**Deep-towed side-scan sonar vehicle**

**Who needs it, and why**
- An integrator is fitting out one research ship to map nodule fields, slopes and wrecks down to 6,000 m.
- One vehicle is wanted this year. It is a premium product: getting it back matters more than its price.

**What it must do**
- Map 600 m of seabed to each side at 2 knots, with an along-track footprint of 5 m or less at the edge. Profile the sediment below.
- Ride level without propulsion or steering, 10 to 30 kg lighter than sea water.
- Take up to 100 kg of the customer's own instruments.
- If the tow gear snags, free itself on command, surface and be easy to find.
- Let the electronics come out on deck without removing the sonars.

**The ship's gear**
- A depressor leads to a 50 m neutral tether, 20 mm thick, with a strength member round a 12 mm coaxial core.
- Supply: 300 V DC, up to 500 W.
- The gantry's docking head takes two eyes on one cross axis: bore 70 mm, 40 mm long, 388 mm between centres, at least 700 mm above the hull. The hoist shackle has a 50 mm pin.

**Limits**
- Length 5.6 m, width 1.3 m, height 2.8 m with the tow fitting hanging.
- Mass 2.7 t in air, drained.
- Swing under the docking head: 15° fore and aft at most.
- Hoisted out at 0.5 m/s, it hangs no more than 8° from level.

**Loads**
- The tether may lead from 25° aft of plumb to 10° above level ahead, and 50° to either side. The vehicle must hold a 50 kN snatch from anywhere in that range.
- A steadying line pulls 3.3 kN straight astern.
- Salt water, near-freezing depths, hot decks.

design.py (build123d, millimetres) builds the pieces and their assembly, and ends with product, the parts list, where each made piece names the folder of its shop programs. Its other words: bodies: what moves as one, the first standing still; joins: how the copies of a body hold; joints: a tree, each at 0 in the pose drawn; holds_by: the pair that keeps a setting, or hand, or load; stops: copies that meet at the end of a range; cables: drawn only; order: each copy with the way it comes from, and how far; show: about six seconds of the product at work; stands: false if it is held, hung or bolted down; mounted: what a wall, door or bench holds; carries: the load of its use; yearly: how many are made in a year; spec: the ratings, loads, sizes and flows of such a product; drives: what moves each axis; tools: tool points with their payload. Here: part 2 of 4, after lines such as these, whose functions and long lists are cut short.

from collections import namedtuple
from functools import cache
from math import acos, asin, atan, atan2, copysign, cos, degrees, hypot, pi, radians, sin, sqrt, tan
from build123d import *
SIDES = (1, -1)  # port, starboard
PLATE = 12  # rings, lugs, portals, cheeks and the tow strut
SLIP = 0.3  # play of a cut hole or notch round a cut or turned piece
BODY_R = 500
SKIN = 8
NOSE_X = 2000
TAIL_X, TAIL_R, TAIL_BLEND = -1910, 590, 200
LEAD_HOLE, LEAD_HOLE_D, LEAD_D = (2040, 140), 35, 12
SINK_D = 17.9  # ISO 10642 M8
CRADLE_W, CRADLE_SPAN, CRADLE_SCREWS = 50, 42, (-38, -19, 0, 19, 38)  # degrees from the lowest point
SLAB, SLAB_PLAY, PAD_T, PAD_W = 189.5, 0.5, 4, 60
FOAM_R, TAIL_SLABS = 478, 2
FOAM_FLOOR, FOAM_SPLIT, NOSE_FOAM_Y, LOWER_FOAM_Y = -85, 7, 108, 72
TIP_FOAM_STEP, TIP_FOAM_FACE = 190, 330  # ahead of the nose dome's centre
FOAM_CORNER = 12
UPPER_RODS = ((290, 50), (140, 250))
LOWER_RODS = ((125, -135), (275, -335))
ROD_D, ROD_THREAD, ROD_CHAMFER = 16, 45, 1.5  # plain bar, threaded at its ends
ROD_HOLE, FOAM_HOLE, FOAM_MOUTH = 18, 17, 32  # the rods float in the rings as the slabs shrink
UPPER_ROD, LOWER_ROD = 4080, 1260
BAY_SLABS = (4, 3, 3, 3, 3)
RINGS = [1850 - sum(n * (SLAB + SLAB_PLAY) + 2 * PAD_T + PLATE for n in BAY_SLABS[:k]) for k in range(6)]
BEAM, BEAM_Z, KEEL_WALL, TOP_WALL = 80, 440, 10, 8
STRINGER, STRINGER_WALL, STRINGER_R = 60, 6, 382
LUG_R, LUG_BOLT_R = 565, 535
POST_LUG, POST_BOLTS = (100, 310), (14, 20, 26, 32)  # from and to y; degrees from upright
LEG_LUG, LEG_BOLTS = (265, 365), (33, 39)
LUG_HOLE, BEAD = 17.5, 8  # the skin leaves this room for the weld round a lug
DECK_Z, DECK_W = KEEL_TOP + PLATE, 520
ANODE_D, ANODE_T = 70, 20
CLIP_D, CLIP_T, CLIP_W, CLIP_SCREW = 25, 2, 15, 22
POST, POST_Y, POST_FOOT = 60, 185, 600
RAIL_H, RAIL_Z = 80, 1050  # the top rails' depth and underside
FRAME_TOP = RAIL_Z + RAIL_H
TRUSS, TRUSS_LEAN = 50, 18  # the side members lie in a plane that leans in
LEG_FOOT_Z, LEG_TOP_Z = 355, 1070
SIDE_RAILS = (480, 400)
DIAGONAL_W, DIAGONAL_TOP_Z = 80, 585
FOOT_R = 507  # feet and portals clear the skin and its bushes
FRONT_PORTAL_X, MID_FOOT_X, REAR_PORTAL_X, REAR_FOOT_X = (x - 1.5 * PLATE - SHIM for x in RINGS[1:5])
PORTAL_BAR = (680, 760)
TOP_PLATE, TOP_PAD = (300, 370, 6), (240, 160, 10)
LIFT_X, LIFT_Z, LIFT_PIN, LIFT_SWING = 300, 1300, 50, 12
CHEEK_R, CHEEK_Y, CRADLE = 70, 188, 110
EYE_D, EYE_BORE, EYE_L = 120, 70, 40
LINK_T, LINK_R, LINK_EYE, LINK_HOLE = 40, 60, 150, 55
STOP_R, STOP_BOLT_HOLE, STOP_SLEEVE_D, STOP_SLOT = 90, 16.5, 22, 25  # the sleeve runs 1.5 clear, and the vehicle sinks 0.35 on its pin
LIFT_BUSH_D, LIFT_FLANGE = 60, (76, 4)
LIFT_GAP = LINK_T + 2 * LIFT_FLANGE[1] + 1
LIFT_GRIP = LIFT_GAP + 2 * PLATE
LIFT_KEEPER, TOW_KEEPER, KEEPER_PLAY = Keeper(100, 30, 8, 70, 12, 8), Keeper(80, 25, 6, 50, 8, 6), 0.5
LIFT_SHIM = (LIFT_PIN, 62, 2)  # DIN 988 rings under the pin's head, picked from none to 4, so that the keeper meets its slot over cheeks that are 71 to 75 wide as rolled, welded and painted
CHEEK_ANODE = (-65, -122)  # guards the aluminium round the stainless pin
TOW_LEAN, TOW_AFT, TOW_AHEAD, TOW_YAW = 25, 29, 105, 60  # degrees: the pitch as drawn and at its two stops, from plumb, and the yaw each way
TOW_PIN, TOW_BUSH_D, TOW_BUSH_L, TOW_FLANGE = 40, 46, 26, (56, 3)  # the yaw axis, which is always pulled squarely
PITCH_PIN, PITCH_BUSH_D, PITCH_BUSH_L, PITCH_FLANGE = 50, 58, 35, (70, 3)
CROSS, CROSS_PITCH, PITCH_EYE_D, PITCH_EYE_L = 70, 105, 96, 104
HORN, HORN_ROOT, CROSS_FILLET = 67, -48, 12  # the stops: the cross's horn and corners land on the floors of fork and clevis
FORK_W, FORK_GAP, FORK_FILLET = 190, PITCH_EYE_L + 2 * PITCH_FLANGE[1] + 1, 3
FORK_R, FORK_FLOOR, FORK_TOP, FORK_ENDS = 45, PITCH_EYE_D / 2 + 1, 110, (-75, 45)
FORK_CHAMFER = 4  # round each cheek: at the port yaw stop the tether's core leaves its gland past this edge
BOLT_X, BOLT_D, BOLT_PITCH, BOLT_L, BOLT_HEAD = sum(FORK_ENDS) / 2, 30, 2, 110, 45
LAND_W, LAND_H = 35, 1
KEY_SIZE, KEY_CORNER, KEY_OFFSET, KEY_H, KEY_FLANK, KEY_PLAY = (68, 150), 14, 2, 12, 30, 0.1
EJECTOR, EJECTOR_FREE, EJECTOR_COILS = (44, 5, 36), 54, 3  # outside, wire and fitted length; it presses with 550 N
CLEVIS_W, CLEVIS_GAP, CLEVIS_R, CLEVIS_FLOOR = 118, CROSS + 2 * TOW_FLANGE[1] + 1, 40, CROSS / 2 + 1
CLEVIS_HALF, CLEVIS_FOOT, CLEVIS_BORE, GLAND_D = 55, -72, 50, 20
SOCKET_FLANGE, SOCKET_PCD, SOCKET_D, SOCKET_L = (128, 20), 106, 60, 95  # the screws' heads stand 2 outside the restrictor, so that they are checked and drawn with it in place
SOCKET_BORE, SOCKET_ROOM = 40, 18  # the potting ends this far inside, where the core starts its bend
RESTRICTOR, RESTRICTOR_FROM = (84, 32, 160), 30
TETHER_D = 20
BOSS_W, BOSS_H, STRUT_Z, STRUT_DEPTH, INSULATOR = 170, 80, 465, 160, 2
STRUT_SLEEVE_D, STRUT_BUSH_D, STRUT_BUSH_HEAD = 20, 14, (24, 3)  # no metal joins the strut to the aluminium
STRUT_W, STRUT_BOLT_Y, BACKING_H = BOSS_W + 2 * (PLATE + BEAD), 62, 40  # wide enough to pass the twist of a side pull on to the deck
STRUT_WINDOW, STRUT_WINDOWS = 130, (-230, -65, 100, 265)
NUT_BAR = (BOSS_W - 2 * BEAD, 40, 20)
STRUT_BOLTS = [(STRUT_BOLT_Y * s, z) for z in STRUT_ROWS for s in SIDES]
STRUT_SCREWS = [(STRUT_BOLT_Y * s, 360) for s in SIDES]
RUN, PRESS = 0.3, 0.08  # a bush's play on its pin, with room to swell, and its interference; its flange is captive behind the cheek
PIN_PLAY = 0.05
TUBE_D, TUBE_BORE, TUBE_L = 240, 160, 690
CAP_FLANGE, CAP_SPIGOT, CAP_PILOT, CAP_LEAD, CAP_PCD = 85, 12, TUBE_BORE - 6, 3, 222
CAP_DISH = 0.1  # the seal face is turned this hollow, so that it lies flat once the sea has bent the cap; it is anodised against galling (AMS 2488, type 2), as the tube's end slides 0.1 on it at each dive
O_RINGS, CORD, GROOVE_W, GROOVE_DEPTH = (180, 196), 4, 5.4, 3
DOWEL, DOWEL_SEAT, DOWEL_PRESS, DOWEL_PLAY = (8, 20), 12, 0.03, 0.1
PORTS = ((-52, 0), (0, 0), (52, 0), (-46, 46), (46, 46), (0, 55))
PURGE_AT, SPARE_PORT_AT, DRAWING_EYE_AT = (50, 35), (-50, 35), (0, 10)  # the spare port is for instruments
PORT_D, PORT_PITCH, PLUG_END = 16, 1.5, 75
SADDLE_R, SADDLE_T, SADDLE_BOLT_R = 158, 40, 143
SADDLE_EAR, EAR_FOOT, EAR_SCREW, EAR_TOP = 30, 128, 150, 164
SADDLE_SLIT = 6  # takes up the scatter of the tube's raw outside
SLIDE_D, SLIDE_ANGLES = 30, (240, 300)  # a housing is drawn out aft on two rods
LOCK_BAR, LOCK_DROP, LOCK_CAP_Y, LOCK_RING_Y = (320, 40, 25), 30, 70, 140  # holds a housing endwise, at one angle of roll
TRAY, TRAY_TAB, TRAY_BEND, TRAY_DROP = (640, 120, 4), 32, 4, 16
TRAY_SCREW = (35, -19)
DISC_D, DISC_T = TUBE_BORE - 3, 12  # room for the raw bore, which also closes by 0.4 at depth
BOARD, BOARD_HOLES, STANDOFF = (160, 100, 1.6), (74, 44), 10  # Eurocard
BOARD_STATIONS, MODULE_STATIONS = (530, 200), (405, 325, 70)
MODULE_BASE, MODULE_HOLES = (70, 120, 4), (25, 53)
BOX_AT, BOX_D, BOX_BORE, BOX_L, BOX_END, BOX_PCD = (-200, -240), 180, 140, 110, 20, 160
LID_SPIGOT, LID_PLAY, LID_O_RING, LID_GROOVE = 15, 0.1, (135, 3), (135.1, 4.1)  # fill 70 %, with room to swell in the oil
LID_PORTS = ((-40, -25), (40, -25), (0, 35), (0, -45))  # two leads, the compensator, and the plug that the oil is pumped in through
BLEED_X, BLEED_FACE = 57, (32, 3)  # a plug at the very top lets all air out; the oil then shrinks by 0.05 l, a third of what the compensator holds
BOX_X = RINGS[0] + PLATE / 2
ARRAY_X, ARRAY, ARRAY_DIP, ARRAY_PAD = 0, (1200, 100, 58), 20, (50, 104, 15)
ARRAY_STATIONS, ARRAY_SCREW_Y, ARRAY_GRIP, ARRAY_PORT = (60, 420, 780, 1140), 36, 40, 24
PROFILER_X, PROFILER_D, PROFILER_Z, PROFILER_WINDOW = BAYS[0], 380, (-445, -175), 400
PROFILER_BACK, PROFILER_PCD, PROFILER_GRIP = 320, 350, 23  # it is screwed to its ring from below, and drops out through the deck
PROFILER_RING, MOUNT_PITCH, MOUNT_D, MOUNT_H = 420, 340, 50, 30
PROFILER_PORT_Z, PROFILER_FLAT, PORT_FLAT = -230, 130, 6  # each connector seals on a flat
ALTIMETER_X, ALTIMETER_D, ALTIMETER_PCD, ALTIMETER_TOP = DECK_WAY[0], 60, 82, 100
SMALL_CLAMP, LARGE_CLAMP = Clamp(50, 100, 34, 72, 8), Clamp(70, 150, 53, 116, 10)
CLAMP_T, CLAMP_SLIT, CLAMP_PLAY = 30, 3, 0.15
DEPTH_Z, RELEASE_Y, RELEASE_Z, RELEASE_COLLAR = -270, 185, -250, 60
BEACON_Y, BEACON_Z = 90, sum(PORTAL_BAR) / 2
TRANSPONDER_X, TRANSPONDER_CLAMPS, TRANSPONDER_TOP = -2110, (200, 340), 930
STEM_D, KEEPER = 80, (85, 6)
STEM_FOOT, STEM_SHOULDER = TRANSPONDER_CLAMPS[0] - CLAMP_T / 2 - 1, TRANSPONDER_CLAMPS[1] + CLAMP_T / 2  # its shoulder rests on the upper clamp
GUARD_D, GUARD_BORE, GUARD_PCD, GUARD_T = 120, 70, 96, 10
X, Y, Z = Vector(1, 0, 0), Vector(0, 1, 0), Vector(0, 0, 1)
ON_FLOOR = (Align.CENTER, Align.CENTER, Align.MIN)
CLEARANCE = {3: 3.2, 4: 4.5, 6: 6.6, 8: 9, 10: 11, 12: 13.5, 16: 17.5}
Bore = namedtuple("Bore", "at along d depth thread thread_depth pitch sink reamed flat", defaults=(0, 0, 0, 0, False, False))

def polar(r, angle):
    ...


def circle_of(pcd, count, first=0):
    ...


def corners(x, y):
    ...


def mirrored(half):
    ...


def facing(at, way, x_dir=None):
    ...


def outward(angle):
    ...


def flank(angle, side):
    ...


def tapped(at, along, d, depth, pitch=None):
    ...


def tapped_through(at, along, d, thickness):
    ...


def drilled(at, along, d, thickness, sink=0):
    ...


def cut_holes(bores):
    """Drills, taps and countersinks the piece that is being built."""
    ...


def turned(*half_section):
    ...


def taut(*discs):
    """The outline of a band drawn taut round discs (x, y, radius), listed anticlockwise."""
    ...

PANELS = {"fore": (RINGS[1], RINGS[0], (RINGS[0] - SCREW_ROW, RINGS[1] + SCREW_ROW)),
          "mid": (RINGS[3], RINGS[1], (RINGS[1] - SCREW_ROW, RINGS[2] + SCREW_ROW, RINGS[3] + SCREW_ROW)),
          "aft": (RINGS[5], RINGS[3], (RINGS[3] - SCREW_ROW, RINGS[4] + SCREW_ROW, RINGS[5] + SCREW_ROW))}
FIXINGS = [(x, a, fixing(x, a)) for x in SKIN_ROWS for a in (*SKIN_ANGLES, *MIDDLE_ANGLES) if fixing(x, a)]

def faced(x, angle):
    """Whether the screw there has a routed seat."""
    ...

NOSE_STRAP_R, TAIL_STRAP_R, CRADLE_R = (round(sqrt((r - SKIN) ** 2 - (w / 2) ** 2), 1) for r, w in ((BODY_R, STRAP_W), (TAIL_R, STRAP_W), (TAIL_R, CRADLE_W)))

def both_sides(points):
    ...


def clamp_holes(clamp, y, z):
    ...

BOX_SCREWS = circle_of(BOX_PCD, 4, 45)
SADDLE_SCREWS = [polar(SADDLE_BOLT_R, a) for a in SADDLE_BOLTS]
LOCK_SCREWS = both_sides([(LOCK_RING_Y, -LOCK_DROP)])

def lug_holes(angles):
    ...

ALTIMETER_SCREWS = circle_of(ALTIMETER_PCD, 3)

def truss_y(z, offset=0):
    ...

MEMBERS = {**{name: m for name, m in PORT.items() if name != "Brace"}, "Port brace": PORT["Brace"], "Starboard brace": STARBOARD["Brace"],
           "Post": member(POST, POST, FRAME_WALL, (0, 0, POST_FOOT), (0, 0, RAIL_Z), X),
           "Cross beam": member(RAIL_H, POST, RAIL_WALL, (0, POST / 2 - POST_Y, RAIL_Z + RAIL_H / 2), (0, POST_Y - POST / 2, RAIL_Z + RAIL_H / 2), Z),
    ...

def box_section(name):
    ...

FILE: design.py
# ---- Buoyancy

@cache
def slab_outline(name):
    """The port slab of that name, seen from the nose, without its holes."""
    with BuildSketch() as outline:
        Circle(FOAM_R)
        if name == "Lower foam":  # floats up against the upper slab; it clears the leads along the keel, the stringer and the bearer
            inner, roof = LOWER_FOAM_Y, FOAM_FLOOR - SLAB_PLAY
            shoulder = [Vector(r, -STRINGER + 3).rotate(Axis.Z, -ARRAY_DIP) for r in (STRINGER_R - 63, BODY_R + 100)]
            Polygon((inner, roof), (inner, -385), (105, -385), (105, -BODY_R), (BODY_R, -BODY_R), shoulder[1], shoulder[0], (shoulder[0].X, roof), align=None, mode=Mode.INTERSECT)
        else:
            with Locations((FOAM_SPLIT if name == "Upper foam" else NOSE_FOAM_Y, FOAM_FLOOR)):
                Rectangle(2 * BODY_R, 2 * BODY_R, align=Align.MIN, mode=Mode.INTERSECT)
        if name == "Upper foam":
            with Locations((0, BEAM_Z + BEAM / 2)):
                Rectangle(BEAM + 16, 2 * BEAM + 16, mode=Mode.SUBTRACT)
        fillet(outline.vertices(), FOAM_CORNER)
    return outline.sketch


def rod_way(length):
    lead = (FOAM_MOUTH - FOAM_HOLE) / 2
    return turned((0, 0), (FOAM_MOUTH / 2, 0), (FOAM_HOLE / 2, lead), (FOAM_HOLE / 2, length - lead), (FOAM_MOUTH / 2, length), (0, length))


def slab(name):
    with BuildPart() as block:
        extrude(slab_outline(name), SLAB, dir=Z)
        with Locations(*(LOWER_RODS if name == "Lower foam" else UPPER_RODS)):
            add(rod_way(SLAB), mode=Mode.SUBTRACT)
    return block.part


def make_upper_foam():
    return slab("Upper foam")


def make_lower_foam():
    return slab("Lower foam")


def make_nose_foam():
    return slab("Nose foam")


@cache
def make_nose_tip_foam():
    """One block ahead of the strut, about the dome's centre, z toward the tip. Its step leaves room for the junction box's plugs and leads."""
    back = BOX_X + PAD_T + SLAB - NOSE_X
    with BuildPart() as block:
        Sphere(FOAM_R, degrees(asin(back / FOAM_R)), degrees(asin(TIP_FOAM_FACE / FOAM_R)), align=None)
        with Locations((0, FOAM_FLOOR, 0)):
            Box(2 * BODY_R, BODY_R, TIP_FOAM_STEP, align=(Align.CENTER, Align.MAX, Align.MIN), mode=Mode.SUBTRACT)
        with Locations(*[(y, z, back) for y, z in both_sides(UPPER_RODS)]):
            add(rod_way(TIP_FOAM_FACE - back), mode=Mode.SUBTRACT)
    return block.part


def make_foam_pad():
    """Cushions a stack of slabs against its ring. At depth the slabs shrink by 0.7 %, and lift against the rods."""
    pitch = (Vector(UPPER_RODS[1]) - Vector(UPPER_RODS[0])).length
    with BuildPart() as pad:
        with BuildSketch():
            SlotCenterToCenter(pitch, PAD_W)
            with GridLocations(pitch, 0, 2, 1):
                Circle(ROD_HOLE / 2, mode=Mode.SUBTRACT)
        extrude(amount=PAD_T)
    return pad.part


def tie_rod(length):
    with BuildPart() as rod:
        Cylinder(ROD_D / 2, length, align=(Align.CENTER, Align.CENTER, Align.MAX))
        chamfer(rod.edges().filter_by(GeomType.CIRCLE), ROD_CHAMFER)
    return rod.part


def make_upper_tie_rod():
    return tie_rod(UPPER_ROD)


def make_lower_tie_rod():
    return tie_rod(LOWER_ROD)


# ---- Lifting frame

def make_rear_leg():
    return box_section("Rear leg")


def make_upper_rail():
    return box_section("Upper rail")


def make_lower_rail():
    return box_section("Lower rail")


def make_diagonal():
    return box_section("Diagonal")


def make_port_brace():
    return box_section("Port brace")


def make_starboard_brace():
    return box_section("Starboard brace")


def make_top_rail():
    return box_section("Top rail")


def make_post():
    return box_section("Post")


def make_cross_beam():
    return box_section("Cross beam")


def make_hoist_beam():
    """A solid cross beam: the pin cheeks stand on two of these."""
    with BuildPart() as bar:
        Box(RAIL_H, POST, MEMBERS["Cross beam"].length, align=ON_FLOOR)
    return bar.part


POST_IN, POST_OUT = POST_Y - POST / 2, POST_Y + POST / 2
TRUSS_EDGE = TRUSS / 2 + 10  # a plate stands out this far from the middle of a side member, for the weld
BEACON_HOLES = [hole for s in SIDES for hole in clamp_holes(SMALL_CLAMP, s * BEACON_Y, BEACON_Z)]


def portal_blank(outer_edge, arch_z):
    """Two legs that stand on the post lugs, joined over an arch."""
    with BuildSketch() as sketch:
        Polygon(*mirrored([(POST_OUT + 10, FRAME_TOP), *outer_edge, (POST_LUG[0], 300)]), align=None)
        Polygon(*mirrored([(POST_LUG[0], 0), (POST_LUG[0], LUG_R), (POST_IN - 10, POST_FOOT + 30), (POST_IN - 10, arch_z)]), align=None, mode=Mode.SUBTRACT)
        Circle(FOOT_R, mode=Mode.SUBTRACT)
        with Locations(*both_sides(lug_holes(POST_BOLTS))):
            Circle(LUG_HOLE / 2, mode=Mode.SUBTRACT)
    return sketch.sketch


def make_rear_portal():
    gusset = [(truss_y(z, -TRUSS / 2), z) for z in (SIDE_RAILS[0] + 40, 300)]
    with BuildPart() as plate:
        extrude(portal_blank([(POST_OUT + 10, 690), *gusset], RAIL_Z - 30), PLATE, dir=Z)
    return plate.part


def make_front_portal():
    knee, sill, head = DIAGONAL_TOP_Z - 55, PORTAL_BAR[1], RAIL_Z - 10
    with BuildPart() as plate:
        with BuildSketch():
            add(portal_blank([(POST_OUT + 10, RAIL_Z + 20), (truss_y(knee, TRUSS_EDGE + 15), knee), (POST_LUG[1], 360)], PORTAL_BAR[0]))
            for s in SIDES:  # the windows leave a splayed strut outside each post, and two braces between the posts
                Polygon((s * (POST_OUT + 10), 960), (s * (POST_OUT + 10), 650), (s * 325, 650), align=None, mode=Mode.SUBTRACT)
                Polygon((s * (POST_IN - 10), head), (s * 30, head), (s * (POST_IN - 10), sill + 50), align=None, mode=Mode.SUBTRACT)
            Polygon((0, head - 10), (30 - POST_IN, sill), (POST_IN - 30, sill), align=None, mode=Mode.SUBTRACT)
        extrude(amount=PLATE, dir=Z)
        cut_holes(BEACON_HOLES)
    return plate.part


def foot(top):
    toe = LEG_FOOT_Z - 60
    with BuildPart() as plate:
        with BuildSketch():
            Polygon((LEG_LUG[0], toe), (truss_y(toe, TRUSS_EDGE), toe), (truss_y(top, TRUSS_EDGE), top), (LEG_LUG[0] + 45, max(top, 485)), (LEG_LUG[0], 485), align=None)
            Circle(FOOT_R, mode=Mode.SUBTRACT)
            with Locations(*lug_holes(LEG_BOLTS)):
                Circle(LUG_HOLE / 2, mode=Mode.SUBTRACT)
        extrude(amount=PLATE)
    return plate.part


def make_rear_foot():
    return foot(LEG_FOOT_Z + 55)


def make_mid_foot():
    return foot(SIDE_RAILS[0] + 45)


HEAD_FLOOR = FRAME_TOP - LIFT_Z


def make_head_cheek():
    nose = FRONT_PORTAL_X - LIFT_X
    with BuildPart() as plate:
        with BuildSketch():
            add(taut((-CRADLE, HEAD_FLOOR, 0), (nose, HEAD_FLOOR, 0), (nose, HEAD_FLOOR + 15, 0), (0, 0, CHEEK_R + 5)))
            Circle((EYE_D + SLIP) / 2, mode=Mode.SUBTRACT)
        extrude(amount=PLATE)
    return plate.part


def sleeve(outer, bore, length, edge):
    """Outside and bore of a chamfered sleeve, each from its top end down."""
    return ([(outer / 2 - edge, length), (outer / 2, length - edge), (outer / 2, edge), (outer / 2 - edge, 0)],
            [(bore / 2 + edge, length), (bore / 2, length - edge), (bore / 2, edge), (bore / 2 + edge, 0)])


def revolved(outside, inside=None):
    """A turned piece from its outside and its bore, each listed from the top end down."""
    return turned(*outside, *reversed(inside or [(0, outside[0][1]), (0, outside[-1][1])]))


DOCKING_EYE = sleeve(EYE_D, EYE_BORE, EYE_L, 3)


def make_docking_eye():
    """The gantry's docking head takes one on each side; the lifting pin goes in through it."""
    return revolved(*DOCKING_EYE)


def keeper_screws(keeper, pin):
    """Across and away from the pin's axis."""
    return both_sides([(keeper.pitch / 2, pin / 2 - keeper.depth + KEEPER_PLAY + keeper.width / 2)])


def keeper_plate(keeper):
    with BuildPart() as plate:
        with BuildSketch():
            RectangleRounded(keeper.length, keeper.width, 3)
            with GridLocations(keeper.pitch, 0, 2, 1):
                Circle(CLEARANCE[keeper.screw] / 2, mode=Mode.SUBTRACT)
        extrude(amount=keeper.thick)
    return plate.part


def make_lifting_pin_keeper():
    return keeper_plate(LIFT_KEEPER)


def make_tow_pin_keeper():
    return keeper_plate(TOW_KEEPER)


PIN_CHEEK_HOLES = [*[tapped_through((x, -z, PLATE), -Z, LIFT_KEEPER.screw, PLATE) for x, z in keeper_screws(LIFT_KEEPER, LIFT_PIN)], tapped_through((*CHEEK_ANODE, PLATE), -Z, 8, PLATE)]


def make_pin_cheek():
    half, tongue = CRADLE + 15, CRADLE - POST / 2 - SLIP / 2
    with BuildPart() as plate:
        with BuildSketch():
            add(taut((-half, HEAD_FLOOR, 0), (half, HEAD_FLOOR, 0), (0, 0, CHEEK_R)))
            with Locations((0, HEAD_FLOOR)):
                Rectangle(2 * tongue, RAIL_H - 10, align=(Align.CENTER, Align.MAX))
            Circle(LIFT_PIN / 2 + 0.15, mode=Mode.SUBTRACT)
            with Locations((0, -STOP_R)):
                Circle(STOP_BOLT_HOLE / 2, mode=Mode.SUBTRACT)
        extrude(amount=PLATE)
        cut_holes(PIN_CHEEK_HOLES)
    return plate.part


def slip_of(size, corner):
    with BuildPart() as plate:
        with BuildSketch():
            RectangleRounded(*size[:2], corner)
        extrude(amount=size[2])
    return plate.part


def make_top_plate():
    return slip_of(TOP_PLATE, 5)


def make_docking_pad():
    return slip_of(TOP_PAD, 20)


LINK_DISCS = ((0, LINK_EYE, LINK_R - 5), (-1, 0, LINK_R), *[(*polar(STOP_R, 270 + s * LIFT_SWING), 28) for s in (-1, 1)], (1, 0, LINK_R))
SLOT_SWING = LIFT_SWING - degrees((STOP_SLOT - STOP_SLEEVE_D - SLIP) / 2 / STOP_R)


def stop_slot():
    """The stop bolt's sleeve runs in it, and ends the swing each way."""
    with BuildSketch() as sketch:
        with BuildLine(mode=Mode.PRIVATE):
            path = CenterArc((0, 0), STOP_R, 270 - SLOT_SWING, 2 * SLOT_SWING)
        SlotArc(path, STOP_SLOT)
    return sketch.sketch


def make_lifting_link():
    with BuildPart() as link:
        with BuildSketch():
            add(taut(*LINK_DISCS))
            Circle(LIFT_BUSH_D / 2, mode=Mode.SUBTRACT)
            add(stop_slot(), mode=Mode.SUBTRACT)
            with Locations((0, LINK_EYE)):
                Circle(LINK_HOLE / 2, mode=Mode.SUBTRACT)
        extrude(amount=LINK_T)
    return link.part


def pin_profile(d, grip, keeper, head, thick):
    """From the tip down to the head, whose bearing face is z = 0."""
    r, length = (d - PIN_PLAY) / 2, grip + keeper.thick + 6
    return [(r - 1, length), (r, length - 2), (r, 0), (head / 2 - 0.5, 0), (head / 2, -0.5), (head / 2, 1 - thick), (head / 2 - 1, -thick)]


def pin_slot(d, grip, keeper):
    """Its floor's x, its middle's z and its width."""
    return d / 2 - keeper.depth, grip + keeper.thick / 2, keeper.thick + KEEPER_PLAY


def bush_profile(pin, outer, length, flange):
    """From the tip down to the flange, whose bearing face is z = 0."""
    r, bore, (rim, thick) = (outer + PRESS) / 2, (pin + RUN) / 2, flange
    return ([(r - 0.5, length), (r, length - 1.5), (r, 0), (rim / 2, 0), (rim / 2, -thick)], [(bore + 0.5, length), (bore, length - 0.5), (bore, 0.5 - thick), (bore + 0.5, -thick)])


LIFT_PIN_PROFILE, LIFT_PIN_SLOT = pin_profile(LIFT_PIN, LIFT_GRIP + LIFT_SHIM[2], LIFT_KEEPER, 64, 10), pin_slot(LIFT_PIN, LIFT_GRIP + LIFT_SHIM[2], LIFT_KEEPER)
PITCH_PIN_PROFILE, PITCH_PIN_SLOT = pin_profile(PITCH_PIN, FORK_W, TOW_KEEPER, 58, 6), pin_slot(PITCH_PIN, FORK_W, TOW_KEEPER)
TOW_PIN_PROFILE, TOW_PIN_SLOT = pin_profile(TOW_PIN, CLEVIS_W, TOW_KEEPER, 48, 6), pin_slot(TOW_PIN, CLEVIS_W, TOW_KEEPER)
LIFT_BUSH = bush_profile(LIFT_PIN, LIFT_BUSH_D, LINK_T / 2 - 0.5, LIFT_FLANGE)
PITCH_BUSH, TOW_BUSH = bush_profile(PITCH_PIN, PITCH_BUSH_D, PITCH_BUSH_L, PITCH_FLANGE), bush_profile(TOW_PIN, TOW_BUSH_D, TOW_BUSH_L, TOW_FLANGE)


def turned_piece(outside, inside=None, holes=()):
    with BuildPart() as piece:
        add(revolved(outside, inside))
        if holes:
            cut_holes(holes)
    return piece.part


def slotted_pin(profile, slot):
    floor, middle, width = slot
    with BuildPart() as pin:
        add(revolved(profile))
        with Locations((floor, 0, middle)):
            Box(floor, 4 * floor, width, align=(Align.MIN, Align.CENTER, Align.CENTER), mode=Mode.SUBTRACT)
    return pin.part


def make_lifting_pin():
    return slotted_pin(LIFT_PIN_PROFILE, LIFT_PIN_SLOT)


STOP_SLEEVE = sleeve(STOP_SLEEVE_D, STOP_BOLT_HOLE, LIFT_GAP, 0.5)[0], [(STOP_BOLT_HOLE / 2, LIFT_GAP), (STOP_BOLT_HOLE / 2, 0)]


def make_stop_sleeve():  # keeps the cheeks apart under the stop bolt
    return revolved(*STOP_SLEEVE)


def make_lifting_bush():
    return turned_piece(*LIFT_BUSH)


# ---- Tow joint

def strut_strip(thickness, bolt_hole, screw_hole):
    with BuildPart() as plate:
        with BuildSketch():
            Rectangle(STRUT_W, 2 * STRUT_Z)
            with Locations(*STRUT_BOLTS):
                Circle(bolt_hole / 2, mode=Mode.SUBTRACT)
            with Locations(*STRUT_SCREWS):
                Circle(screw_hole / 2, mode=Mode.SUBTRACT)
            with Locations(*[(0, z) for z in STRUT_WINDOWS]):
                Circle(STRUT_WINDOW / 2, mode=Mode.SUBTRACT)
        extrude(amount=thickness)
    return plate.part


def make_strut_flange():
    return strut_strip(PLATE, CLEARANCE[16], STRUT_BUSH_D + SLIP)


def make_strut_insulator():
    return strut_strip(INSULATOR, STRUT_SLEEVE_D + SLIP, CLEARANCE[10])


def backing(thickness, hole):
    with BuildPart() as plate:
        with BuildSketch():
            RectangleRounded(STRUT_W, BACKING_H, 5)
            with GridLocations(2 * STRUT_BOLT_Y, 0, 2, 1):
                Circle(hole / 2, mode=Mode.SUBTRACT)
        extrude(amount=thickness)
    return plate.part


def make_strut_backing():  # spreads two bolts' pull along the deck's weld
    return backing(PLATE, CLEARANCE[16])


def make_backing_insulator():
    return backing(INSULATOR, STRUT_SLEEVE_D + SLIP)


STRUT_SLEEVE_L = PLATE + 2 * INSULATOR - 0.5
STRUT_SLEEVE, STRUT_SLEEVE_BORE = sleeve(STRUT_SLEEVE_D, 0, STRUT_SLEEVE_L, 0.5)[0], 16.5
STRUT_BUSH_BORE = 10.5
STRUT_BUSH = [(STRUT_BUSH_D / 2 - 0.5, PLATE - 0.5), (STRUT_BUSH_D / 2, PLATE - 1), (STRUT_BUSH_D / 2, 0), (STRUT_BUSH_HEAD[0] / 2, 0),
              (STRUT_BUSH_HEAD[0] / 2, 0.5 - STRUT_BUSH_HEAD[1]), (STRUT_BUSH_HEAD[0] / 2 - 0.5, -STRUT_BUSH_HEAD[1])]


def bored(outside, bore):
    return revolved(outside, [(bore / 2, outside[0][1]), (bore / 2, outside[-1][1])])


def make_strut_sleeve():  # round each bolt, in the nose ring
    return bored(STRUT_SLEEVE, STRUT_SLEEVE_BORE)


def make_strut_bush():  # round each upper screw, in the flange
    return bored(STRUT_BUSH, STRUT_BUSH_BORE)


NUT_BAR_HOLES = [tapped_through((s * STRUT_BOLT_Y, 0, NUT_BAR[2]), -Z, 16, NUT_BAR[2]) for s in SIDES]


def make_strut_nut_bar():  # takes two bolts between the webs, where no spanner has room
    with BuildPart() as bar:
        Box(*NUT_BAR, align=ON_FLOOR)
        cut_holes(NUT_BAR_HOLES)
    return bar.part


def make_strut_web():
    with BuildPart() as plate:
        extrude(taut((0, -STRUT_Z, 0), (STRUT_DEPTH - 20, 20 - STRUT_Z, 20), (STRUT_DEPTH - 20, -280, 20), (20, STRUT_Z - 20, 15), (0, STRUT_Z - 5, 0)), PLATE, dir=Z)
    return plate.part


BOSS_L, BOSS_HOLE, KEY_SEAT = FORK_ENDS[1] - FORK_ENDS[0], 33, KEY_H + 1
EJECTOR_SEAT = (EJECTOR[0] + 3, KEY_H + EJECTOR[2])


def key_section(height=0, play=0):
    """About the separation bolt, so far from the release face."""
    grown = play - height * tan(radians(KEY_FLANK))
    with BuildSketch() as sketch:
        with Locations((KEY_OFFSET, 0)):
            RectangleRounded(*[size + 2 * grown for size in KEY_SIZE], KEY_CORNER + grown)
    return sketch.sketch


def make_strut_boss():
    with BuildPart() as boss:
        Box(BOSS_L, BOSS_W, BOSS_H, align=(Align.CENTER, Align.CENTER, Align.MAX))
        Box(BOSS_L, BOSS_W - 2 * LAND_W, 2 * LAND_H, mode=Mode.SUBTRACT)
        extrude(key_section(0, KEY_PLAY), KEY_SEAT, dir=-Z, taper=KEY_FLANK, mode=Mode.SUBTRACT)
        CounterBoreHole(BOSS_HOLE / 2, EJECTOR_SEAT[0] / 2, EJECTOR_SEAT[1])
    return boss.part


def make_ejector_spring():
    outer, wire, length = EJECTOR
    return bored([(outer / 2, length), (outer / 2, 0)], outer - 2 * wire)


FORK_DISCS = ((FORK_ENDS[1], FORK_TOP, 0), (FORK_ENDS[0], FORK_TOP, 0), (FORK_ENDS[0], FORK_FLOOR, 0), (0, 0, FORK_R))
CLEVIS_DISCS = ((-CLEVIS_HALF, CLEVIS_FOOT, 0), (CLEVIS_HALF, CLEVIS_FOOT, 0), (CLEVIS_HALF, -CLEVIS_FLOOR, 0), (0, 0, CLEVIS_R), (-CLEVIS_HALF, -CLEVIS_FLOOR, 0))
FORK_THREAD = tapped((BOLT_X, 0, FORK_TOP + KEY_H), -Z, BOLT_D, 42, BOLT_PITCH)._replace(flat=True)
FORK_KEEPER_HOLES, CLEVIS_KEEPER_HOLES = ([tapped((x, width / 2, way * z), -Y, TOW_KEEPER.screw, 13) for x, z in keeper_screws(TOW_KEEPER, pin)]
                                          for width, pin, way in ((FORK_W, PITCH_PIN, 1), (CLEVIS_W, TOW_PIN, -1)))
SOCKET_SCREWS = circle_of(SOCKET_PCD, 4, 45)
CLEVIS_HOLES = [tapped((x, y, CLEVIS_FOOT), Z, 12, 23) for x, y in SOCKET_SCREWS]
GLAND_HOLE = tapped((CLEVIS_HALF, 0, (CLEVIS_FOOT - CLEVIS_FLOOR) / 2), -X, GLAND_D, 14, 1.5)._replace(depth=CLEVIS_HALF - 10)


def forked(discs, pin, width, gap, floor, corner=0):
    """A block with two cheeks, and a pin hole along y through the origin."""
    with BuildPart() as block:
        with BuildSketch(Plane.XZ):
            add(taut(*discs))
            Circle(pin / 2, mode=Mode.SUBTRACT)
        extrude(amount=width / 2, both=True)
        with BuildSketch(Plane.YZ) as throat:
            with Locations((0, floor - copysign(width / 2, floor))):
                Rectangle(gap, width)
            if corner:
                fillet(throat.vertices(), corner)
        extrude(amount=width, both=True, mode=Mode.SUBTRACT)
    return block.part


def make_tow_fork():
    with BuildPart() as fork:
        add(forked(FORK_DISCS, PITCH_PIN, FORK_W, FORK_GAP, FORK_FLOOR, FORK_FILLET))
        chamfer([edge for end in (0, -1) for edge in fork.faces().sort_by(Axis.Y)[end].outer_wire().edges()], FORK_CHAMFER)
        extrude(Pos(BOLT_X, 0, FORK_TOP) * key_section(), KEY_H, dir=Z, taper=KEY_FLANK)
        cut_holes([FORK_THREAD, *FORK_KEEPER_HOLES])
    return fork.part


def make_tether_clevis():
    with BuildPart() as clevis:
        add(forked(CLEVIS_DISCS, TOW_PIN, CLEVIS_W, CLEVIS_GAP, -CLEVIS_FLOOR))
        with BuildSketch(Plane.XY.offset(CLEVIS_FOOT)):  # the tether's core turns in it, toward the gland
            Circle(CLEVIS_BORE / 2)
        extrude(amount=-CLEVIS_FLOOR - CLEVIS_FOOT, mode=Mode.SUBTRACT)
        cut_holes([*CLEVIS_HOLES, *CLEVIS_KEEPER_HOLES, GLAND_HOLE])
    return clevis.part


def on_floor(floor, swing, aside):
    """The point of the cross, so far aside of an eye's axis, that lands on a floor when it has swung so far."""
    return aside, round((floor - 0.1 - aside * sin(radians(swing))) / cos(radians(swing)), 1)


@cache
def cross_side():
    """Seen along the pitch pin: a horn for the aft stop, and a flank for the fore one that lets the tether lead above level."""
    r, foot = CROSS / 2, -CROSS_PITCH - CROSS / 2 - 1
    horn, waist = on_floor(FORK_FLOOR, -TOW_AFT, -HORN), on_floor(FORK_FLOOR, TOW_AHEAD, r)
    with BuildSketch() as sketch:
        add(taut((*waist, 0), (0, 0, PITCH_EYE_D / 2), (*horn, 0), (-r, HORN_ROOT, 0)))
        Polygon((-r, HORN_ROOT), (-r, foot), (r, foot), waist, align=None)
        fillet([sketch.vertices().sort_by_distance((*corner, 0))[0] for corner in (waist, (-r, HORN_ROOT))], CROSS_FILLET)
    return sketch.sketch


@cache
def cross_front():
    """Seen along the yaw pin: as wide as the pitch eye is long, with a corner for each stop."""
    (y, z), top = on_floor(CLEVIS_FLOOR, TOW_YAW, PITCH_EYE_L / 2), PITCH_EYE_D / 2 + 1
    return taut((0, -CROSS_PITCH, CROSS / 2), (y, -CROSS_PITCH - z, 0), (y, top, 0), (-y, top, 0), (-y, -CROSS_PITCH - z, 0))


def make_tow_cross():
    """The pitch eye lies along y at the origin, the yaw eye along x below it."""
    with BuildPart() as cross:
        for plane, outline, eye, bore, mode in ((Plane.XZ, cross_side(), 0, PITCH_BUSH_D, Mode.ADD), (Plane.YZ, cross_front(), -CROSS_PITCH, TOW_BUSH_D, Mode.INTERSECT)):
            with BuildSketch(plane):
                add(outline)
                with Locations((0, eye)):
                    Circle(bore / 2, mode=Mode.SUBTRACT)
            extrude(amount=PITCH_EYE_L, both=True, mode=mode)
    return cross.part


def make_pitch_pin():
    return slotted_pin(PITCH_PIN_PROFILE, PITCH_PIN_SLOT)


def make_pitch_bush():
    return turned_piece(*PITCH_BUSH)


def make_tow_pin():
    return slotted_pin(TOW_PIN_PROFILE, TOW_PIN_SLOT)


def make_tow_bush():
    return turned_piece(*TOW_BUSH)


SOCKET_PROFILE = ([(SOCKET_D / 2 - 1.1, SOCKET_L), (SOCKET_D / 2 - 0.1, SOCKET_L - 1), (SOCKET_D / 2 - 0.1, SOCKET_FLANGE[1]), (SOCKET_FLANGE[0] / 2 - 1, SOCKET_FLANGE[1]),
                   (SOCKET_FLANGE[0] / 2, SOCKET_FLANGE[1] - 1), (SOCKET_FLANGE[0] / 2, 0.5), (SOCKET_FLANGE[0] / 2 - 0.5, 0)],
                  [(TETHER_D / 2 + 0.5, SOCKET_L), (TETHER_D / 2 + 0.5, SOCKET_L - 15), (SOCKET_BORE / 2, SOCKET_ROOM), (SOCKET_BORE / 2, 0)])
SOCKET_HOLES = [drilled((x, y, SOCKET_FLANGE[1]), -Z, CLEARANCE[12], SOCKET_FLANGE[1]) for x, y in SOCKET_SCREWS]
RESTRICTOR_SEAT = SOCKET_L - RESTRICTOR_FROM
RESTRICTOR_PROFILE = ([(RESTRICTOR[1] / 2, RESTRICTOR[2]), (RESTRICTOR[0] / 2, RESTRICTOR_SEAT - 10), (RESTRICTOR[0] / 2, 2), (RESTRICTOR[0] / 2 - 2, 0)],
                      [(TETHER_D / 2 + 0.5, RESTRICTOR[2]), (TETHER_D / 2 + 0.5, RESTRICTOR_SEAT), (SOCKET_D / 2, RESTRICTOR_SEAT), (SOCKET_D / 2, 1), (SOCKET_D / 2 + 1, 0)])


def make_tether_socket():
    """The tether's strength member is broomed and potted in its cone; the coaxial core runs on through the potting."""
    return turned_piece(*SOCKET_PROFILE, SOCKET_HOLES)


def make_bend_restrictor():
    return turned_piece(*RESTRICTOR_PROFILE)


# ---- Pressure housings and junction box

CAP_SCREWS = circle_of(CAP_PCD, 6)
DOWEL_AT = (0, CAP_PCD / 2)  # each cap fits its tube one way
TUBE_HOLES = [*[tapped((x, y, s * TUBE_L / 2), -Z * s, 8, 20) for s in SIDES for x, y in CAP_SCREWS],
              *[Bore(Vector(*DOWEL_AT, s * TUBE_L / 2), -Z * s, DOWEL[0] - DOWEL_PRESS, DOWEL_SEAT + 4, reamed=True) for s in SIDES]]


def make_pressure_tube():
    with BuildPart() as tube:
        Cylinder(TUBE_D / 2, TUBE_L)
        Hole(TUBE_BORE / 2)
        cut_holes(TUBE_HOLES)
    return tube.part


def cover_profile(rim, flange, spigot, length, edge=1, dish=0):
    """From the outer face down to the spigot's end; the shoulder is z = 0."""
    return [(rim / 2 - edge, flange), (rim / 2, flange - edge), (rim / 2, 0), (spigot / 2, dish), (spigot / 2, 2 - length), (spigot / 2 - 1, -length)]


def port(at, along, through=0):
    """M16 x 1.5, for a bulkhead connector."""
    hole = tapped(at, along, PORT_D, 22, PORT_PITCH)
    return hole._replace(depth=through + 8) if through else hole._replace(depth=32)


CAP_PROFILE = cover_profile(TUBE_D, CAP_FLANGE, CAP_PILOT, CAP_SPIGOT, CAP_LEAD, CAP_DISH)
CAP_HOLES = [*[drilled((x, y, CAP_FLANGE), -Z, CLEARANCE[8], CAP_FLANGE) for x, y in CAP_SCREWS], drilled((*DOWEL_AT, 0), Z, DOWEL[0] + DOWEL_PLAY, DOWEL[1] - DOWEL_SEAT)]
LOCK_CAP_SCREWS = both_sides([(LOCK_CAP_Y, -LOCK_DROP)])
BLANK_CAP_HOLES = [*CAP_HOLES, *[port((*at, CAP_FLANGE), -Z, CAP_FLANGE + CAP_SPIGOT) for at in (PURGE_AT, SPARE_PORT_AT)], tapped((*DRAWING_EYE_AT, CAP_FLANGE), -Z, 12, 24),
                   *[tapped((x, y, CAP_FLANGE), -Z, 8, 17) for x, y in LOCK_CAP_SCREWS]]
CONNECTOR_CAP_HOLES = [*CAP_HOLES, *[port((x, y, CAP_FLANGE), -Z, CAP_FLANGE + CAP_SPIGOT) for x, y in PORTS],
                       *[tapped((s * TRAY_SCREW[0], TRAY_SCREW[1] - TRAY_DROP, -CAP_SPIGOT), Z, 6, 15) for s in SIDES]]
LID_SCREWS = circle_of(BOX_PCD, 6)
LID_PROFILE = cover_profile(BOX_D, BOX_END, BOX_BORE - LID_PLAY, LID_SPIGOT)
LID_HOLES = [*[drilled((x, y, BOX_END), -Z, CLEARANCE[6], BOX_END) for x, y in LID_SCREWS], *[port((x, y, BOX_END), -Z, BOX_END + LID_SPIGOT) for x, y in LID_PORTS]]

BOX_PROFILE = ([(BOX_D / 2 - 1, BOX_L), (BOX_D / 2, BOX_L - 1), (BOX_D / 2, 1), (BOX_D / 2 - 1, 0)],
               [(BOX_BORE / 2 + 1, BOX_L), (BOX_BORE / 2, BOX_L - 2.5), (BOX_BORE / 2, BOX_END), (0, BOX_END), (0, 0)])
BLEED_PORT = port((0, BOX_D / 2 - BLEED_FACE[1], BLEED_X), -Y, (BOX_D - BOX_BORE) / 2)
BOX_HOLES = [*[tapped((x, y, BOX_L), -Z, 6, 18) for x, y in LID_SCREWS], *[tapped((x, y, 0), Z, 8, 22) for x, y in BOX_SCREWS], BLEED_PORT]


def end_cap(holes):
    """Lifts off by hand once its screws are out and the purge plug has let air in."""
    with BuildPart() as cap:
        add(revolved(CAP_PROFILE))
        for bore in O_RINGS:
            with BuildSketch():
                Circle(bore / 2 + GROOVE_W)
                Circle(bore / 2, mode=Mode.SUBTRACT)
            extrude(amount=GROOVE_DEPTH, mode=Mode.SUBTRACT)
        cut_holes(holes)
    return cap.part


def make_connector_cap():
    return end_cap(CONNECTOR_CAP_HOLES)


def make_blank_cap():
    return end_cap(BLANK_CAP_HOLES)


def make_junction_lid():
    with BuildPart() as lid:
        add(revolved(LID_PROFILE))
        with BuildSketch(Plane.XZ):
            with Locations((LID_GROOVE[0] / 2, -LID_SPIGOT / 2)):
                Rectangle(10, LID_GROOVE[1], align=(Align.MIN, Align.CENTER))
        revolve(axis=Axis.Z, mode=Mode.SUBTRACT)
        cut_holes(LID_HOLES)
    return lid.part


def make_junction_box():
    with BuildPart() as box:
        add(revolved(*BOX_PROFILE))
        with BuildSketch(Plane(BLEED_PORT.at, z_dir=Y)):
            Circle(BLEED_FACE[0] / 2)
        extrude(amount=2 * BLEED_FACE[1], mode=Mode.SUBTRACT)
        cut_holes(BOX_HOLES)
    return box.part


SADDLE_HOLES = [drilled((SADDLE_EAR, EAR_SCREW, SADDLE_T / 2), -X, CLEARANCE[8], 2 * SADDLE_EAR), *[drilled((x, y, SADDLE_T), -Z, CLEARANCE[8], SADDLE_T) for x, y in SADDLE_SCREWS + LOCK_SCREWS]]


def make_saddle():
    """A slit collar: its lower half is screwed to a ring, and a screw across the slit draws it round the tube."""
    with BuildPart() as collar:
        with BuildSketch():
            Circle(SADDLE_R)
            Rectangle(2 * SADDLE_EAR, EAR_TOP, align=(Align.CENTER, Align.MIN))
            with Locations(*[(s * (SADDLE_EAR + SADDLE_R / 2), EAR_FOOT + 25) for s in SIDES]):  # seats for that screw's washers
                RectangleRounded(SADDLE_R, 50, 7, mode=Mode.SUBTRACT)
        extrude(amount=SADDLE_T)
        Hole((TUBE_D + CLAMP_PLAY) / 2)
        chamfer(collar.faces().sort_by(Axis.Z)[-1].inner_wires()[0].edges(), CAP_LEAD)  # toward the stern
        with BuildSketch():
            Rectangle(SADDLE_SLIT, 2 * SADDLE_R, align=(Align.CENTER, Align.MIN))
        extrude(amount=SADDLE_T, mode=Mode.SUBTRACT)
        cut_holes(SADDLE_HOLES)
    return collar.part


SLIDE_L = RINGS[4] - RINGS[5] + PLATE - 1


def make_slide_rod():
    """Lies in both aft rings, captive between the saddles."""
    with BuildPart() as rod:
        Cylinder(SLIDE_D / 2, SLIDE_L)
    return rod.part


LOCK_HOLE = 8.4  # close, so that the attitude unit keeps its zero within a quarter of a degree
LOCK_BAR_HOLES = [drilled((x, 0, LOCK_BAR[2]), -Z, LOCK_HOLE, LOCK_BAR[2]) for x, _ in LOCK_SCREWS + LOCK_CAP_SCREWS]


def make_lock_bar():
    """Stays on the blank cap, and is screwed through the rear saddle to the ring."""
    with BuildPart() as bar:
        Box(*LOCK_BAR, align=ON_FLOOR)
        cut_holes(LOCK_BAR_HOLES)
    return bar.part


def clamp_screw_holes(clamp):
    return [drilled((s * clamp.pitch / 2, clamp.reach, CLAMP_T / 2), -Y, clamp.screw + 2, 2 * clamp.reach) for s in SIDES]


def clamp_block(clamp):
    """One of its two fixing screws crosses the slit."""
    with BuildPart() as block:
        with BuildSketch():
            RectangleRounded(clamp.width, 2 * clamp.reach, 3)
            Circle((clamp.bore + CLAMP_PLAY) / 2, mode=Mode.SUBTRACT)
            Rectangle(clamp.width, CLAMP_SLIT, align=(Align.MIN, Align.CENTER), mode=Mode.SUBTRACT)
        extrude(amount=CLAMP_T)
        cut_holes(clamp_screw_holes(clamp))
    return block.part


def make_small_clamp():
    return clamp_block(SMALL_CLAMP)


def make_large_clamp():
    return clamp_block(LARGE_CLAMP)


TRAY_HOLES = [tapped_through((station + x, y, TRAY[2]), -Z, d, TRAY[2]) for d, stations, holes in ((3, BOARD_STATIONS, BOARD_HOLES), (4, MODULE_STATIONS, MODULE_HOLES))
              for station in stations for x, y in corners(*holes)]


def make_card_rack():
    length, width, t = TRAY
    with BuildPart() as tray:
        with BuildSketch(Plane.XZ) as side:
            Polygon((0, t), (0, -TRAY_TAB), (t, -TRAY_TAB), (t, 0), (length - t, 0), (length - t, -TRAY_TAB), (length, -TRAY_TAB), (length, t), align=None)
            fillet(side.vertices().group_by(Axis.Y)[-1], TRAY_BEND + t)
            fillet(side.vertices().filter_by_position(Axis.Y, -0.1, 0.1), TRAY_BEND)
        extrude(amount=width / 2, both=True)
        with BuildSketch(Plane.YZ):
            with Locations(*both_sides([TRAY_SCREW])):
                Circle(CLEARANCE[6] / 2)
        extrude(amount=length, mode=Mode.SUBTRACT)
        cut_holes(TRAY_HOLES)
    return tray.part


DISC_HOLES = [tapped_through((s * TRAY_SCREW[0], TRAY_SCREW[1] - TRAY_DROP, DISC_T), -Z, 6, DISC_T) for s in SIDES]


def make_rack_guide():
    """Slides in the tube's bore and holds up the rack's free end."""
    with BuildPart() as disc:
        with BuildSketch():
            Circle(DISC_D / 2)
            with Locations((0, 20)):
                Circle(40, mode=Mode.SUBTRACT)
        extrude(amount=DISC_T)
        cut_holes(DISC_HOLES)
    return disc.part


def make_board():
    with BuildPart() as board:
        with BuildSketch():
            Rectangle(*BOARD[:2])
            with Locations(*corners(*BOARD_HOLES)):
                Circle(CLEARANCE[3] / 2, mode=Mode.SUBTRACT)
        extrude(amount=BOARD[2])
    return board.part


GUARD_SCREWS = circle_of(GUARD_PCD, 3)
GUARD_HOLES = [drilled((x, y, GUARD_T), -Z, CLEARANCE[6], GUARD_T) for x, y in GUARD_SCREWS]


def make_guard_ring():
    with BuildPart() as ring:
        with BuildSketch():
            Circle(GUARD_D / 2)
            Circle(GUARD_BORE / 2, mode=Mode.SUBTRACT)
        extrude(amount=GUARD_T)
        cut_holes(GUARD_HOLES)
    return ring.part


def make_stem_keeper():  # lies under the lower clamp, so that a sea can't lift the transponder out
    with BuildPart() as disc:
        with BuildSketch():
            Circle(KEEPER[0] / 2)
            Circle(CLEARANCE[10] / 2, mode=Mode.SUBTRACT)
        extrude(amount=KEEPER[1])
    return disc.part


PROFILER_SCREWS = circle_of(PROFILER_PCD, 6)
PROFILER_RING_HOLES = [tapped_through((x, y, PLATE), -Z, 10, PLATE) for x, y in PROFILER_SCREWS]


def make_profiler_ring():  # stands on the rubber mounts
    with BuildPart() as ring:
        with BuildSketch():
            RectangleRounded(PROFILER_RING, PROFILER_RING, 40)
            Circle(PROFILER_BACK / 2 + 2, mode=Mode.SUBTRACT)
            with Locations(*corners(MOUNT_PITCH / 2, MOUNT_PITCH / 2)):
                Circle(CLEARANCE[10] / 2, mode=Mode.SUBTRACT)
        extrude(amount=PLATE)
        cut_holes(PROFILER_RING_HOLES)
    return ring.part


# ---- Bought units

ARRAY_PORTS = [port((0, s * ARRAY_PORT, ARRAY[2] / 2), X) for s in SIDES]
ARRAY_SCREWS = [(x, s * ARRAY_SCREW_Y) for x in ARRAY_STATIONS for s in SIDES]
PROFILER_PORT = port((0, -PROFILER_FLAT, PROFILER_PORT_Z), Y)
PROFILER_SEAT = DECK_Z + MOUNT_H
ALTIMETER_PORT = port((0, 0, ALTIMETER_TOP), -Z)
DEPTH_PORT = port((0, SMALL_CLAMP.bore / 2 - PORT_FLAT, 60), -Y)
RELEASE_PORT = port((LARGE_CLAMP.bore / 2 - PORT_FLAT, 0, -100), -X)
BOLT_PORT = port((0, 0, BOLT_HEAD), -Z)
TRANSPONDER_HOLES = [*[tapped((x, y, TRANSPONDER_TOP), -Z, 6, 14) for x, y in GUARD_SCREWS], tapped((0, 0, STEM_FOOT), Z, 10, 18)]


def make_side_array():
    with BuildPart() as array:
        Box(*ARRAY, align=(Align.MIN, Align.CENTER, Align.MIN))
        fillet(array.edges().group_by(Axis.Z)[-1], 6)
        with Locations(*[(x, y, ARRAY[2]) for x, y in ARRAY_SCREWS]):
            CounterBoreHole(CLEARANCE[8] / 2, 7.5, ARRAY[2] - ARRAY_GRIP)
        cut_holes(ARRAY_PORTS)
    return array.part


def make_profiler():
    r, back, (face, top) = PROFILER_D / 2, PROFILER_BACK / 2, PROFILER_Z
    with BuildPart() as unit:
        add(turned((0, face), (r - 3, face), (r, face + 3), (r, PROFILER_SEAT), (back, PROFILER_SEAT), (back, top - 15), (back - 15, top), (0, top)))
        with Locations(PROFILER_PORT.at - Z * 30):
            Box(PROFILER_D, back, top - face, align=(Align.CENTER, Align.MAX, Align.MIN), mode=Mode.SUBTRACT)
        with Locations(*[facing((x, y, face), -Z) for x, y in PROFILER_SCREWS]):
            CounterBoreHole(CLEARANCE[10] / 2, 9, PROFILER_SEAT - face - PROFILER_GRIP, PROFILER_SEAT - face)
        cut_holes([PROFILER_PORT])
    return unit.part


def ported(profile, hole):
    """A round unit with a connector's port in a flat on its side."""
    with BuildPart() as unit:
        add(revolved(profile))
        with Locations(facing(hole.at, -hole.along, Z)):
            Box(32, 60, 2 * PORT_FLAT, align=ON_FLOOR, mode=Mode.SUBTRACT)
        cut_holes([hole])
    return unit.part


def make_altimeter():
    r, rim = ALTIMETER_D / 2, ALTIMETER_PCD / 2 + 9
    return turned_piece([(r, ALTIMETER_TOP), (r, 8), (rim, 8), (rim, 0), (r, 0), (r, -85), (r - 3, -88)], holes=[ALTIMETER_PORT, *[drilled((x, y, 8), -Z, CLEARANCE[6], 8) for x, y in ALTIMETER_SCREWS]])


def make_depth_sensor():
    r, top = SMALL_CLAMP.bore / 2, 90
    return ported([(r - 2, top), (r, top - 2), (r, -40), (8, -45), (8, -58)], DEPTH_PORT)


def make_release():
    r, seat = LARGE_CLAMP.bore / 2, RELEASE_COLLAR / 2
    collar = [(r, seat), (r + 8, seat), (r + 8, -seat), (r, -seat)]  # lies between its two clamps
    return ported([(r - 25, 150), (r - 15, 140), (r - 15, 110), (r, 110), *collar, (r, -146), (r - 4, -150)], RELEASE_PORT)


def make_transponder():
    r = LARGE_CLAMP.bore / 2
    with BuildPart() as unit:
        with BuildSketch(Plane.XZ):
            with BuildLine():
                Polyline((0, 900), (0, STEM_FOOT), (r, STEM_FOOT), (r, STEM_SHOULDER), (STEM_D / 2, STEM_SHOULDER), (STEM_D / 2, 610), (90, 640), (90, 790))
                Spline((90, 790), (55, 875), (0, 900), tangents=((0, 1), (-1, 0)))
            make_face()
        revolve(axis=Axis.Z)
        with BuildSketch(Plane.XY.offset(TRANSPONDER_TOP)):  # posts for the guard ring
            with Locations(*GUARD_SCREWS):
                Circle(7)
        extrude(amount=-80)
        cut_holes(TRANSPONDER_HOLES)
    return unit.part


def make_strobe():
    r = SMALL_CLAMP.bore / 2
    return turned_piece([(8, 300), (r - 5, 288), (r - 5, 230), (r, 230), (r, -60)])


def make_radio_beacon():
    r = SMALL_CLAMP.bore / 2
    return turned_piece([(3, 480), (3, 270), (10, 260), (10, 230), (r, 230), (r, -60)])


def module(height):
    with BuildPart() as unit:
        with BuildSketch():
            RectangleRounded(*MODULE_BASE[:2], 4)
            with Locations(*corners(*MODULE_HOLES)):
                Circle(CLEARANCE[4] / 2, mode=Mode.SUBTRACT)
        extrude(amount=MODULE_BASE[2])
        with BuildSketch():
            RectangleRounded(MODULE_BASE[0], 90, 4)
        extrude(amount=height)
    return unit.part


MODULE_H = {"Main converter": 35, "Logic converter": 22, "Matching network": 60, "Attitude unit": 50, "Line modem": 30}


def hexagon(flats, low, high):
    with BuildPart() as prism:
        with BuildSketch(Plane.XY.offset(low)):
            RegularPolygon(flats / 2, 6, major_radius=False)
        extrude(amount=high - low)
        edge = 0.1 * (high - low)
        add(turned((0, low), (flats / 2, low), (0.6 * flats, low + 1.3 * edge), (0.6 * flats, high - 1.3 * edge), (flats / 2, high), (0, high)), mode=Mode.INTERSECT)
    return prism.part


def shank(d, length):
    edge = min(0.6, 0.12 * d)
    return turned((0, 0), (d / 2, 0), (d / 2, edge - length), (d / 2 - edge, -length), (0, -length))


def fused(*solids):
    with BuildPart() as piece:
        add(solids)
    return piece.part


def make_connector():
    return fused(shank(PORT_D, 18), hexagon(24, 0, 12), Pos(Z=28) * shank(20, 16.5))


def make_plug():
    return turned((0, 28), (10, 28), (10, 14), (14, 14), (14, 38), (12, 40), (12, 55), (7, PLUG_END), (0, PLUG_END))


def make_vent_plug():
    return fused(shank(PORT_D, 14), hexagon(22, 0, 10))


def make_compensator():
    return fused(shank(PORT_D, 18), hexagon(24, 0, 12), turned((0, 11), (10, 11), (28, 22), (28, 105), (23, 110), (0, 110)))


def make_separation_bolt():  # it parts level with the top of the key
    with BuildPart() as bolt:
        add([shank(BOLT_D, BOLT_L), hexagon(46, 0, 19), Pos(Z=BOLT_HEAD) * shank(40, BOLT_HEAD - 18)])
        cut_holes([BOLT_PORT])
    return bolt.part


GLAND_H, GLAND_THREAD = 27, 8


def make_core_gland():
    with BuildPart() as gland:
        add([shank(GLAND_D, GLAND_THREAD), hexagon(25, 0, 17), turned((0, 16), (12, 16), (12, 21), (8, GLAND_H), (0, GLAND_H))])
        Hole(LEAD_D / 2)
    return gland.part


def make_grommet():
    bore, seat = LEAD_D / 2, LEAD_HOLE_D / 2
    return turned((bore, 5), (seat + 2, 5), (seat + 4, 0), (seat, 0), (seat, -SKIN - 0.5), (seat + 1.5, -SKIN - 0.5), (seat - 2, -SKIN - 7), (bore, -SKIN - 7))


def make_lifting_pin_shim():
    bore, rim, t = LIFT_SHIM
    return bored([(rim / 2, t), (rim / 2, 0)], bore + 0.1)


def make_anode():
    return turned((CLEARANCE[8] / 2, 0), (ANODE_D / 2, 0), (ANODE_D / 2 - 6, ANODE_T), (CLEARANCE[8] / 2, ANODE_T))


def make_cable_clip():
    r = CLIP_D / 2 + CLIP_T
    with BuildPart() as clip:
        with BuildSketch(Plane.XZ):
            with Locations((0, r)):
                Circle(r)
            Rectangle(CLIP_SCREW + 8, 2 * CLIP_T, align=Align.MIN)
            with Locations((0, r)):
                Circle(CLIP_D / 2, mode=Mode.SUBTRACT)
        extrude(amount=CLIP_W / 2, both=True)
        cut_holes([drilled((CLIP_SCREW, 0, 2 * CLIP_T), -Z, CLEARANCE[6], 2 * CLIP_T)])
    return clip.part


MOUNT_PLATE, MOUNT_STUD = 2.5, 28


def make_mount_plate():
    return fused(shank(10, MOUNT_STUD), turned((0, 0), (MOUNT_D / 2, 0), (MOUNT_D / 2, MOUNT_PLATE), (0, MOUNT_PLATE)))


def make_mount_rubber():
    return turned((0, MOUNT_PLATE), (MOUNT_D / 2, MOUNT_PLATE), (MOUNT_D / 2, MOUNT_H - MOUNT_PLATE), (0, MOUNT_H - MOUNT_PLATE))


def make_eye_bolt():
    with BuildPart() as bolt:
        add([shank(12, 20.5), turned((0, 0), (15, 0), (15, 4.5), (3.5, 10), (0, 10))])
        with Locations(Location((0, 0, 26), (90, 0, 0))):
            Torus(21, 6)
    return bolt.part


def make_standoff():
    with BuildPart() as post:
        add([shank(3, 6), hexagon(5.5, 0, STANDOFF)])
        with Locations((0, 0, STANDOFF)):
            Hole(1.5, 7)
    return post.part


def o_ring(bore, cord):
    with BuildPart() as ring:
        Torus((bore + cord) / 2, cord / 2)
    return ring.part


FLATS = {8: 13, 10: 16, 12: 18, 16: 24}
SOCKET_HEAD = {3: (5.5, 2.5), 4: (7, 3), 6: (10, 5), 8: (13, 6), 10: (16, 8), 12: (18, 10)}
HEX_HEAD = {8: 5.3, 10: 6.4, 12: 7.5, 16: 10}
NUT = {8: (6.8, 9.2), 10: (8.4, 11.4), 12: (10.8, 14.4), 16: (14.8, 19.6)}
WASHER = {8: (8.4, 24, 2), 10: (10.5, 30, 2.5), 16: (17, 50, 3)}  # the large series
PLAIN_WASHER = {10: (10.5, 20, 2), 16: (17, 30, 3), 30: (31, 56, 4)}


@cache
def standard(name):
    """A screw, nut, washer, rod or dowel by its standard's name."""
    family, size = name.split()
    d, length = (*map(int, size.lstrip("M").split("x")), 0)[:2]
    with BuildPart() as piece:
        if family in ("ISO4762", "ISO4017", "ISO10642", "ROD"):
            add(shank(d, length))
        if family == "ISO4762":
            head, key = SOCKET_HEAD[d]
            add(turned((0, 0), (head / 2, 0), (head / 2, 0.9 * d), (head / 2 - 0.09 * d, d), (0, d)))
            extrude(key_socket(key, d), -0.55 * d, dir=Z, mode=Mode.SUBTRACT)
        if family == "ISO10642":
            add(turned((0, 0), (SINK_D / 2, 0), (d / 2, (d - SINK_D) / 2), (0, (d - SINK_D) / 2)))
            extrude(key_socket(5, 0), -3.5, dir=Z, mode=Mode.SUBTRACT)
        if family == "ISO4017":
            add(hexagon(FLATS[d], 0, HEX_HEAD[d]))
        if family == "ISO7040":
            body, top = NUT[d]
            add(hexagon(FLATS[d], 0, body))
            add(turned((0, body), (0.47 * FLATS[d], body), (0.4 * FLATS[d], top), (0, top)))
            Hole(d / 2)
        if family in ("ISO7089", "ISO7093"):
            bore, rim, t = (WASHER if family == "ISO7093" else PLAIN_WASHER)[d]
            add(turned((bore / 2, 0), (rim / 2, 0), (rim / 2, t), (bore / 2, t)))
        if family == "ISO2338":
            add(turned((0, 0), (0.4 * d, 0), (d / 2, 0.1 * d), (d / 2, length - 0.1 * d), (0.4 * d, length), (0, length)))
    return piece.part


def key_socket(key, z):
    with BuildSketch(Plane.XY.offset(z)) as sketch:
        RegularPolygon(key / 2, 6, major_radius=False)
    return sketch.sketch


# ---- Where every copy lies, from the middle of the body's axis

def clamped(clamp, face_x, way, y, z):
    """An upright instrument on a plate that faces way along x: its axis, its clamp and the clamp's screws."""
    axis = Vector(face_x + way * clamp.reach, y, z)
    return Pos(axis), facing(axis - Z * (CLAMP_T / 2), Z, Y * -way), [facing(axis + X * (way * clamp.reach) + Y * (s * clamp.pitch / 2), X * way) for s in SIDES]


def on_washers(name, d, seats):
    return {f"{name} washer": seats, f"{name} screw": [seat * Pos(Z=WASHER[d][2]) for seat in seats]}


def through_bolted(name, fastener, d, seats):
    """Seats: first those under the heads, then those under the nuts."""
    on_top, count = [seat * Pos(Z=WASHER[d][2]) for seat in seats], len(seats) // 2
    return {f"{name} washer": seats, f"{name} {fastener}": on_top[:count], f"{name} nut": on_top[count:]}


def slab_stack(bay):
    return [RINGS[bay + 1] + PLATE / 2 + PAD_T + SLAB_PLAY / 2 + k * (SLAB + SLAB_PLAY) for k in range(BAY_SLABS[bay])]


def pad_at(x, rods, side):
    a, b = (Vector(x, side * y, z) for y, z in rods)
    return facing((a + b) / 2, X, b - a)


def mouth(owner, hole):
    return owner * facing(hole.at, -hole.along)


def pinned(joint, d, grip, keeper, way):
    """A pin along y through the joint's origin, the keeper that lies over or under it, and the keeper's screws."""
    seats = [Vector(x, grip / 2, way * z) for x, z in keeper_screws(keeper, d)]
    return joint * facing(-Y * grip / 2, Y, Z * way), joint * facing((seats[0] + seats[1]) / 2, Y, X), [joint * facing(seat + Y * keeper.thick, Y) for seat in seats]


def fixed(how, r, way=1, seated=False):
    return [facing(X * x + outward(a) * r, outward(a) * way) for x, a, kind in FIXINGS if kind == how and faced(x, a) == seated]


def cradled(height, way=1):
    return [facing(X * TAIL_X + outward(270 + a) * (CRADLE_R + height), outward(270 + a) * way) for a in CRADLE_SCREWS]


def strips(angle, *lengths):
    return [facing(X * PANELS[length][2][1] + way * BODY_R, way, X) for length in lengths for way in (outward(flank(angle, s)) for s in SIDES)]
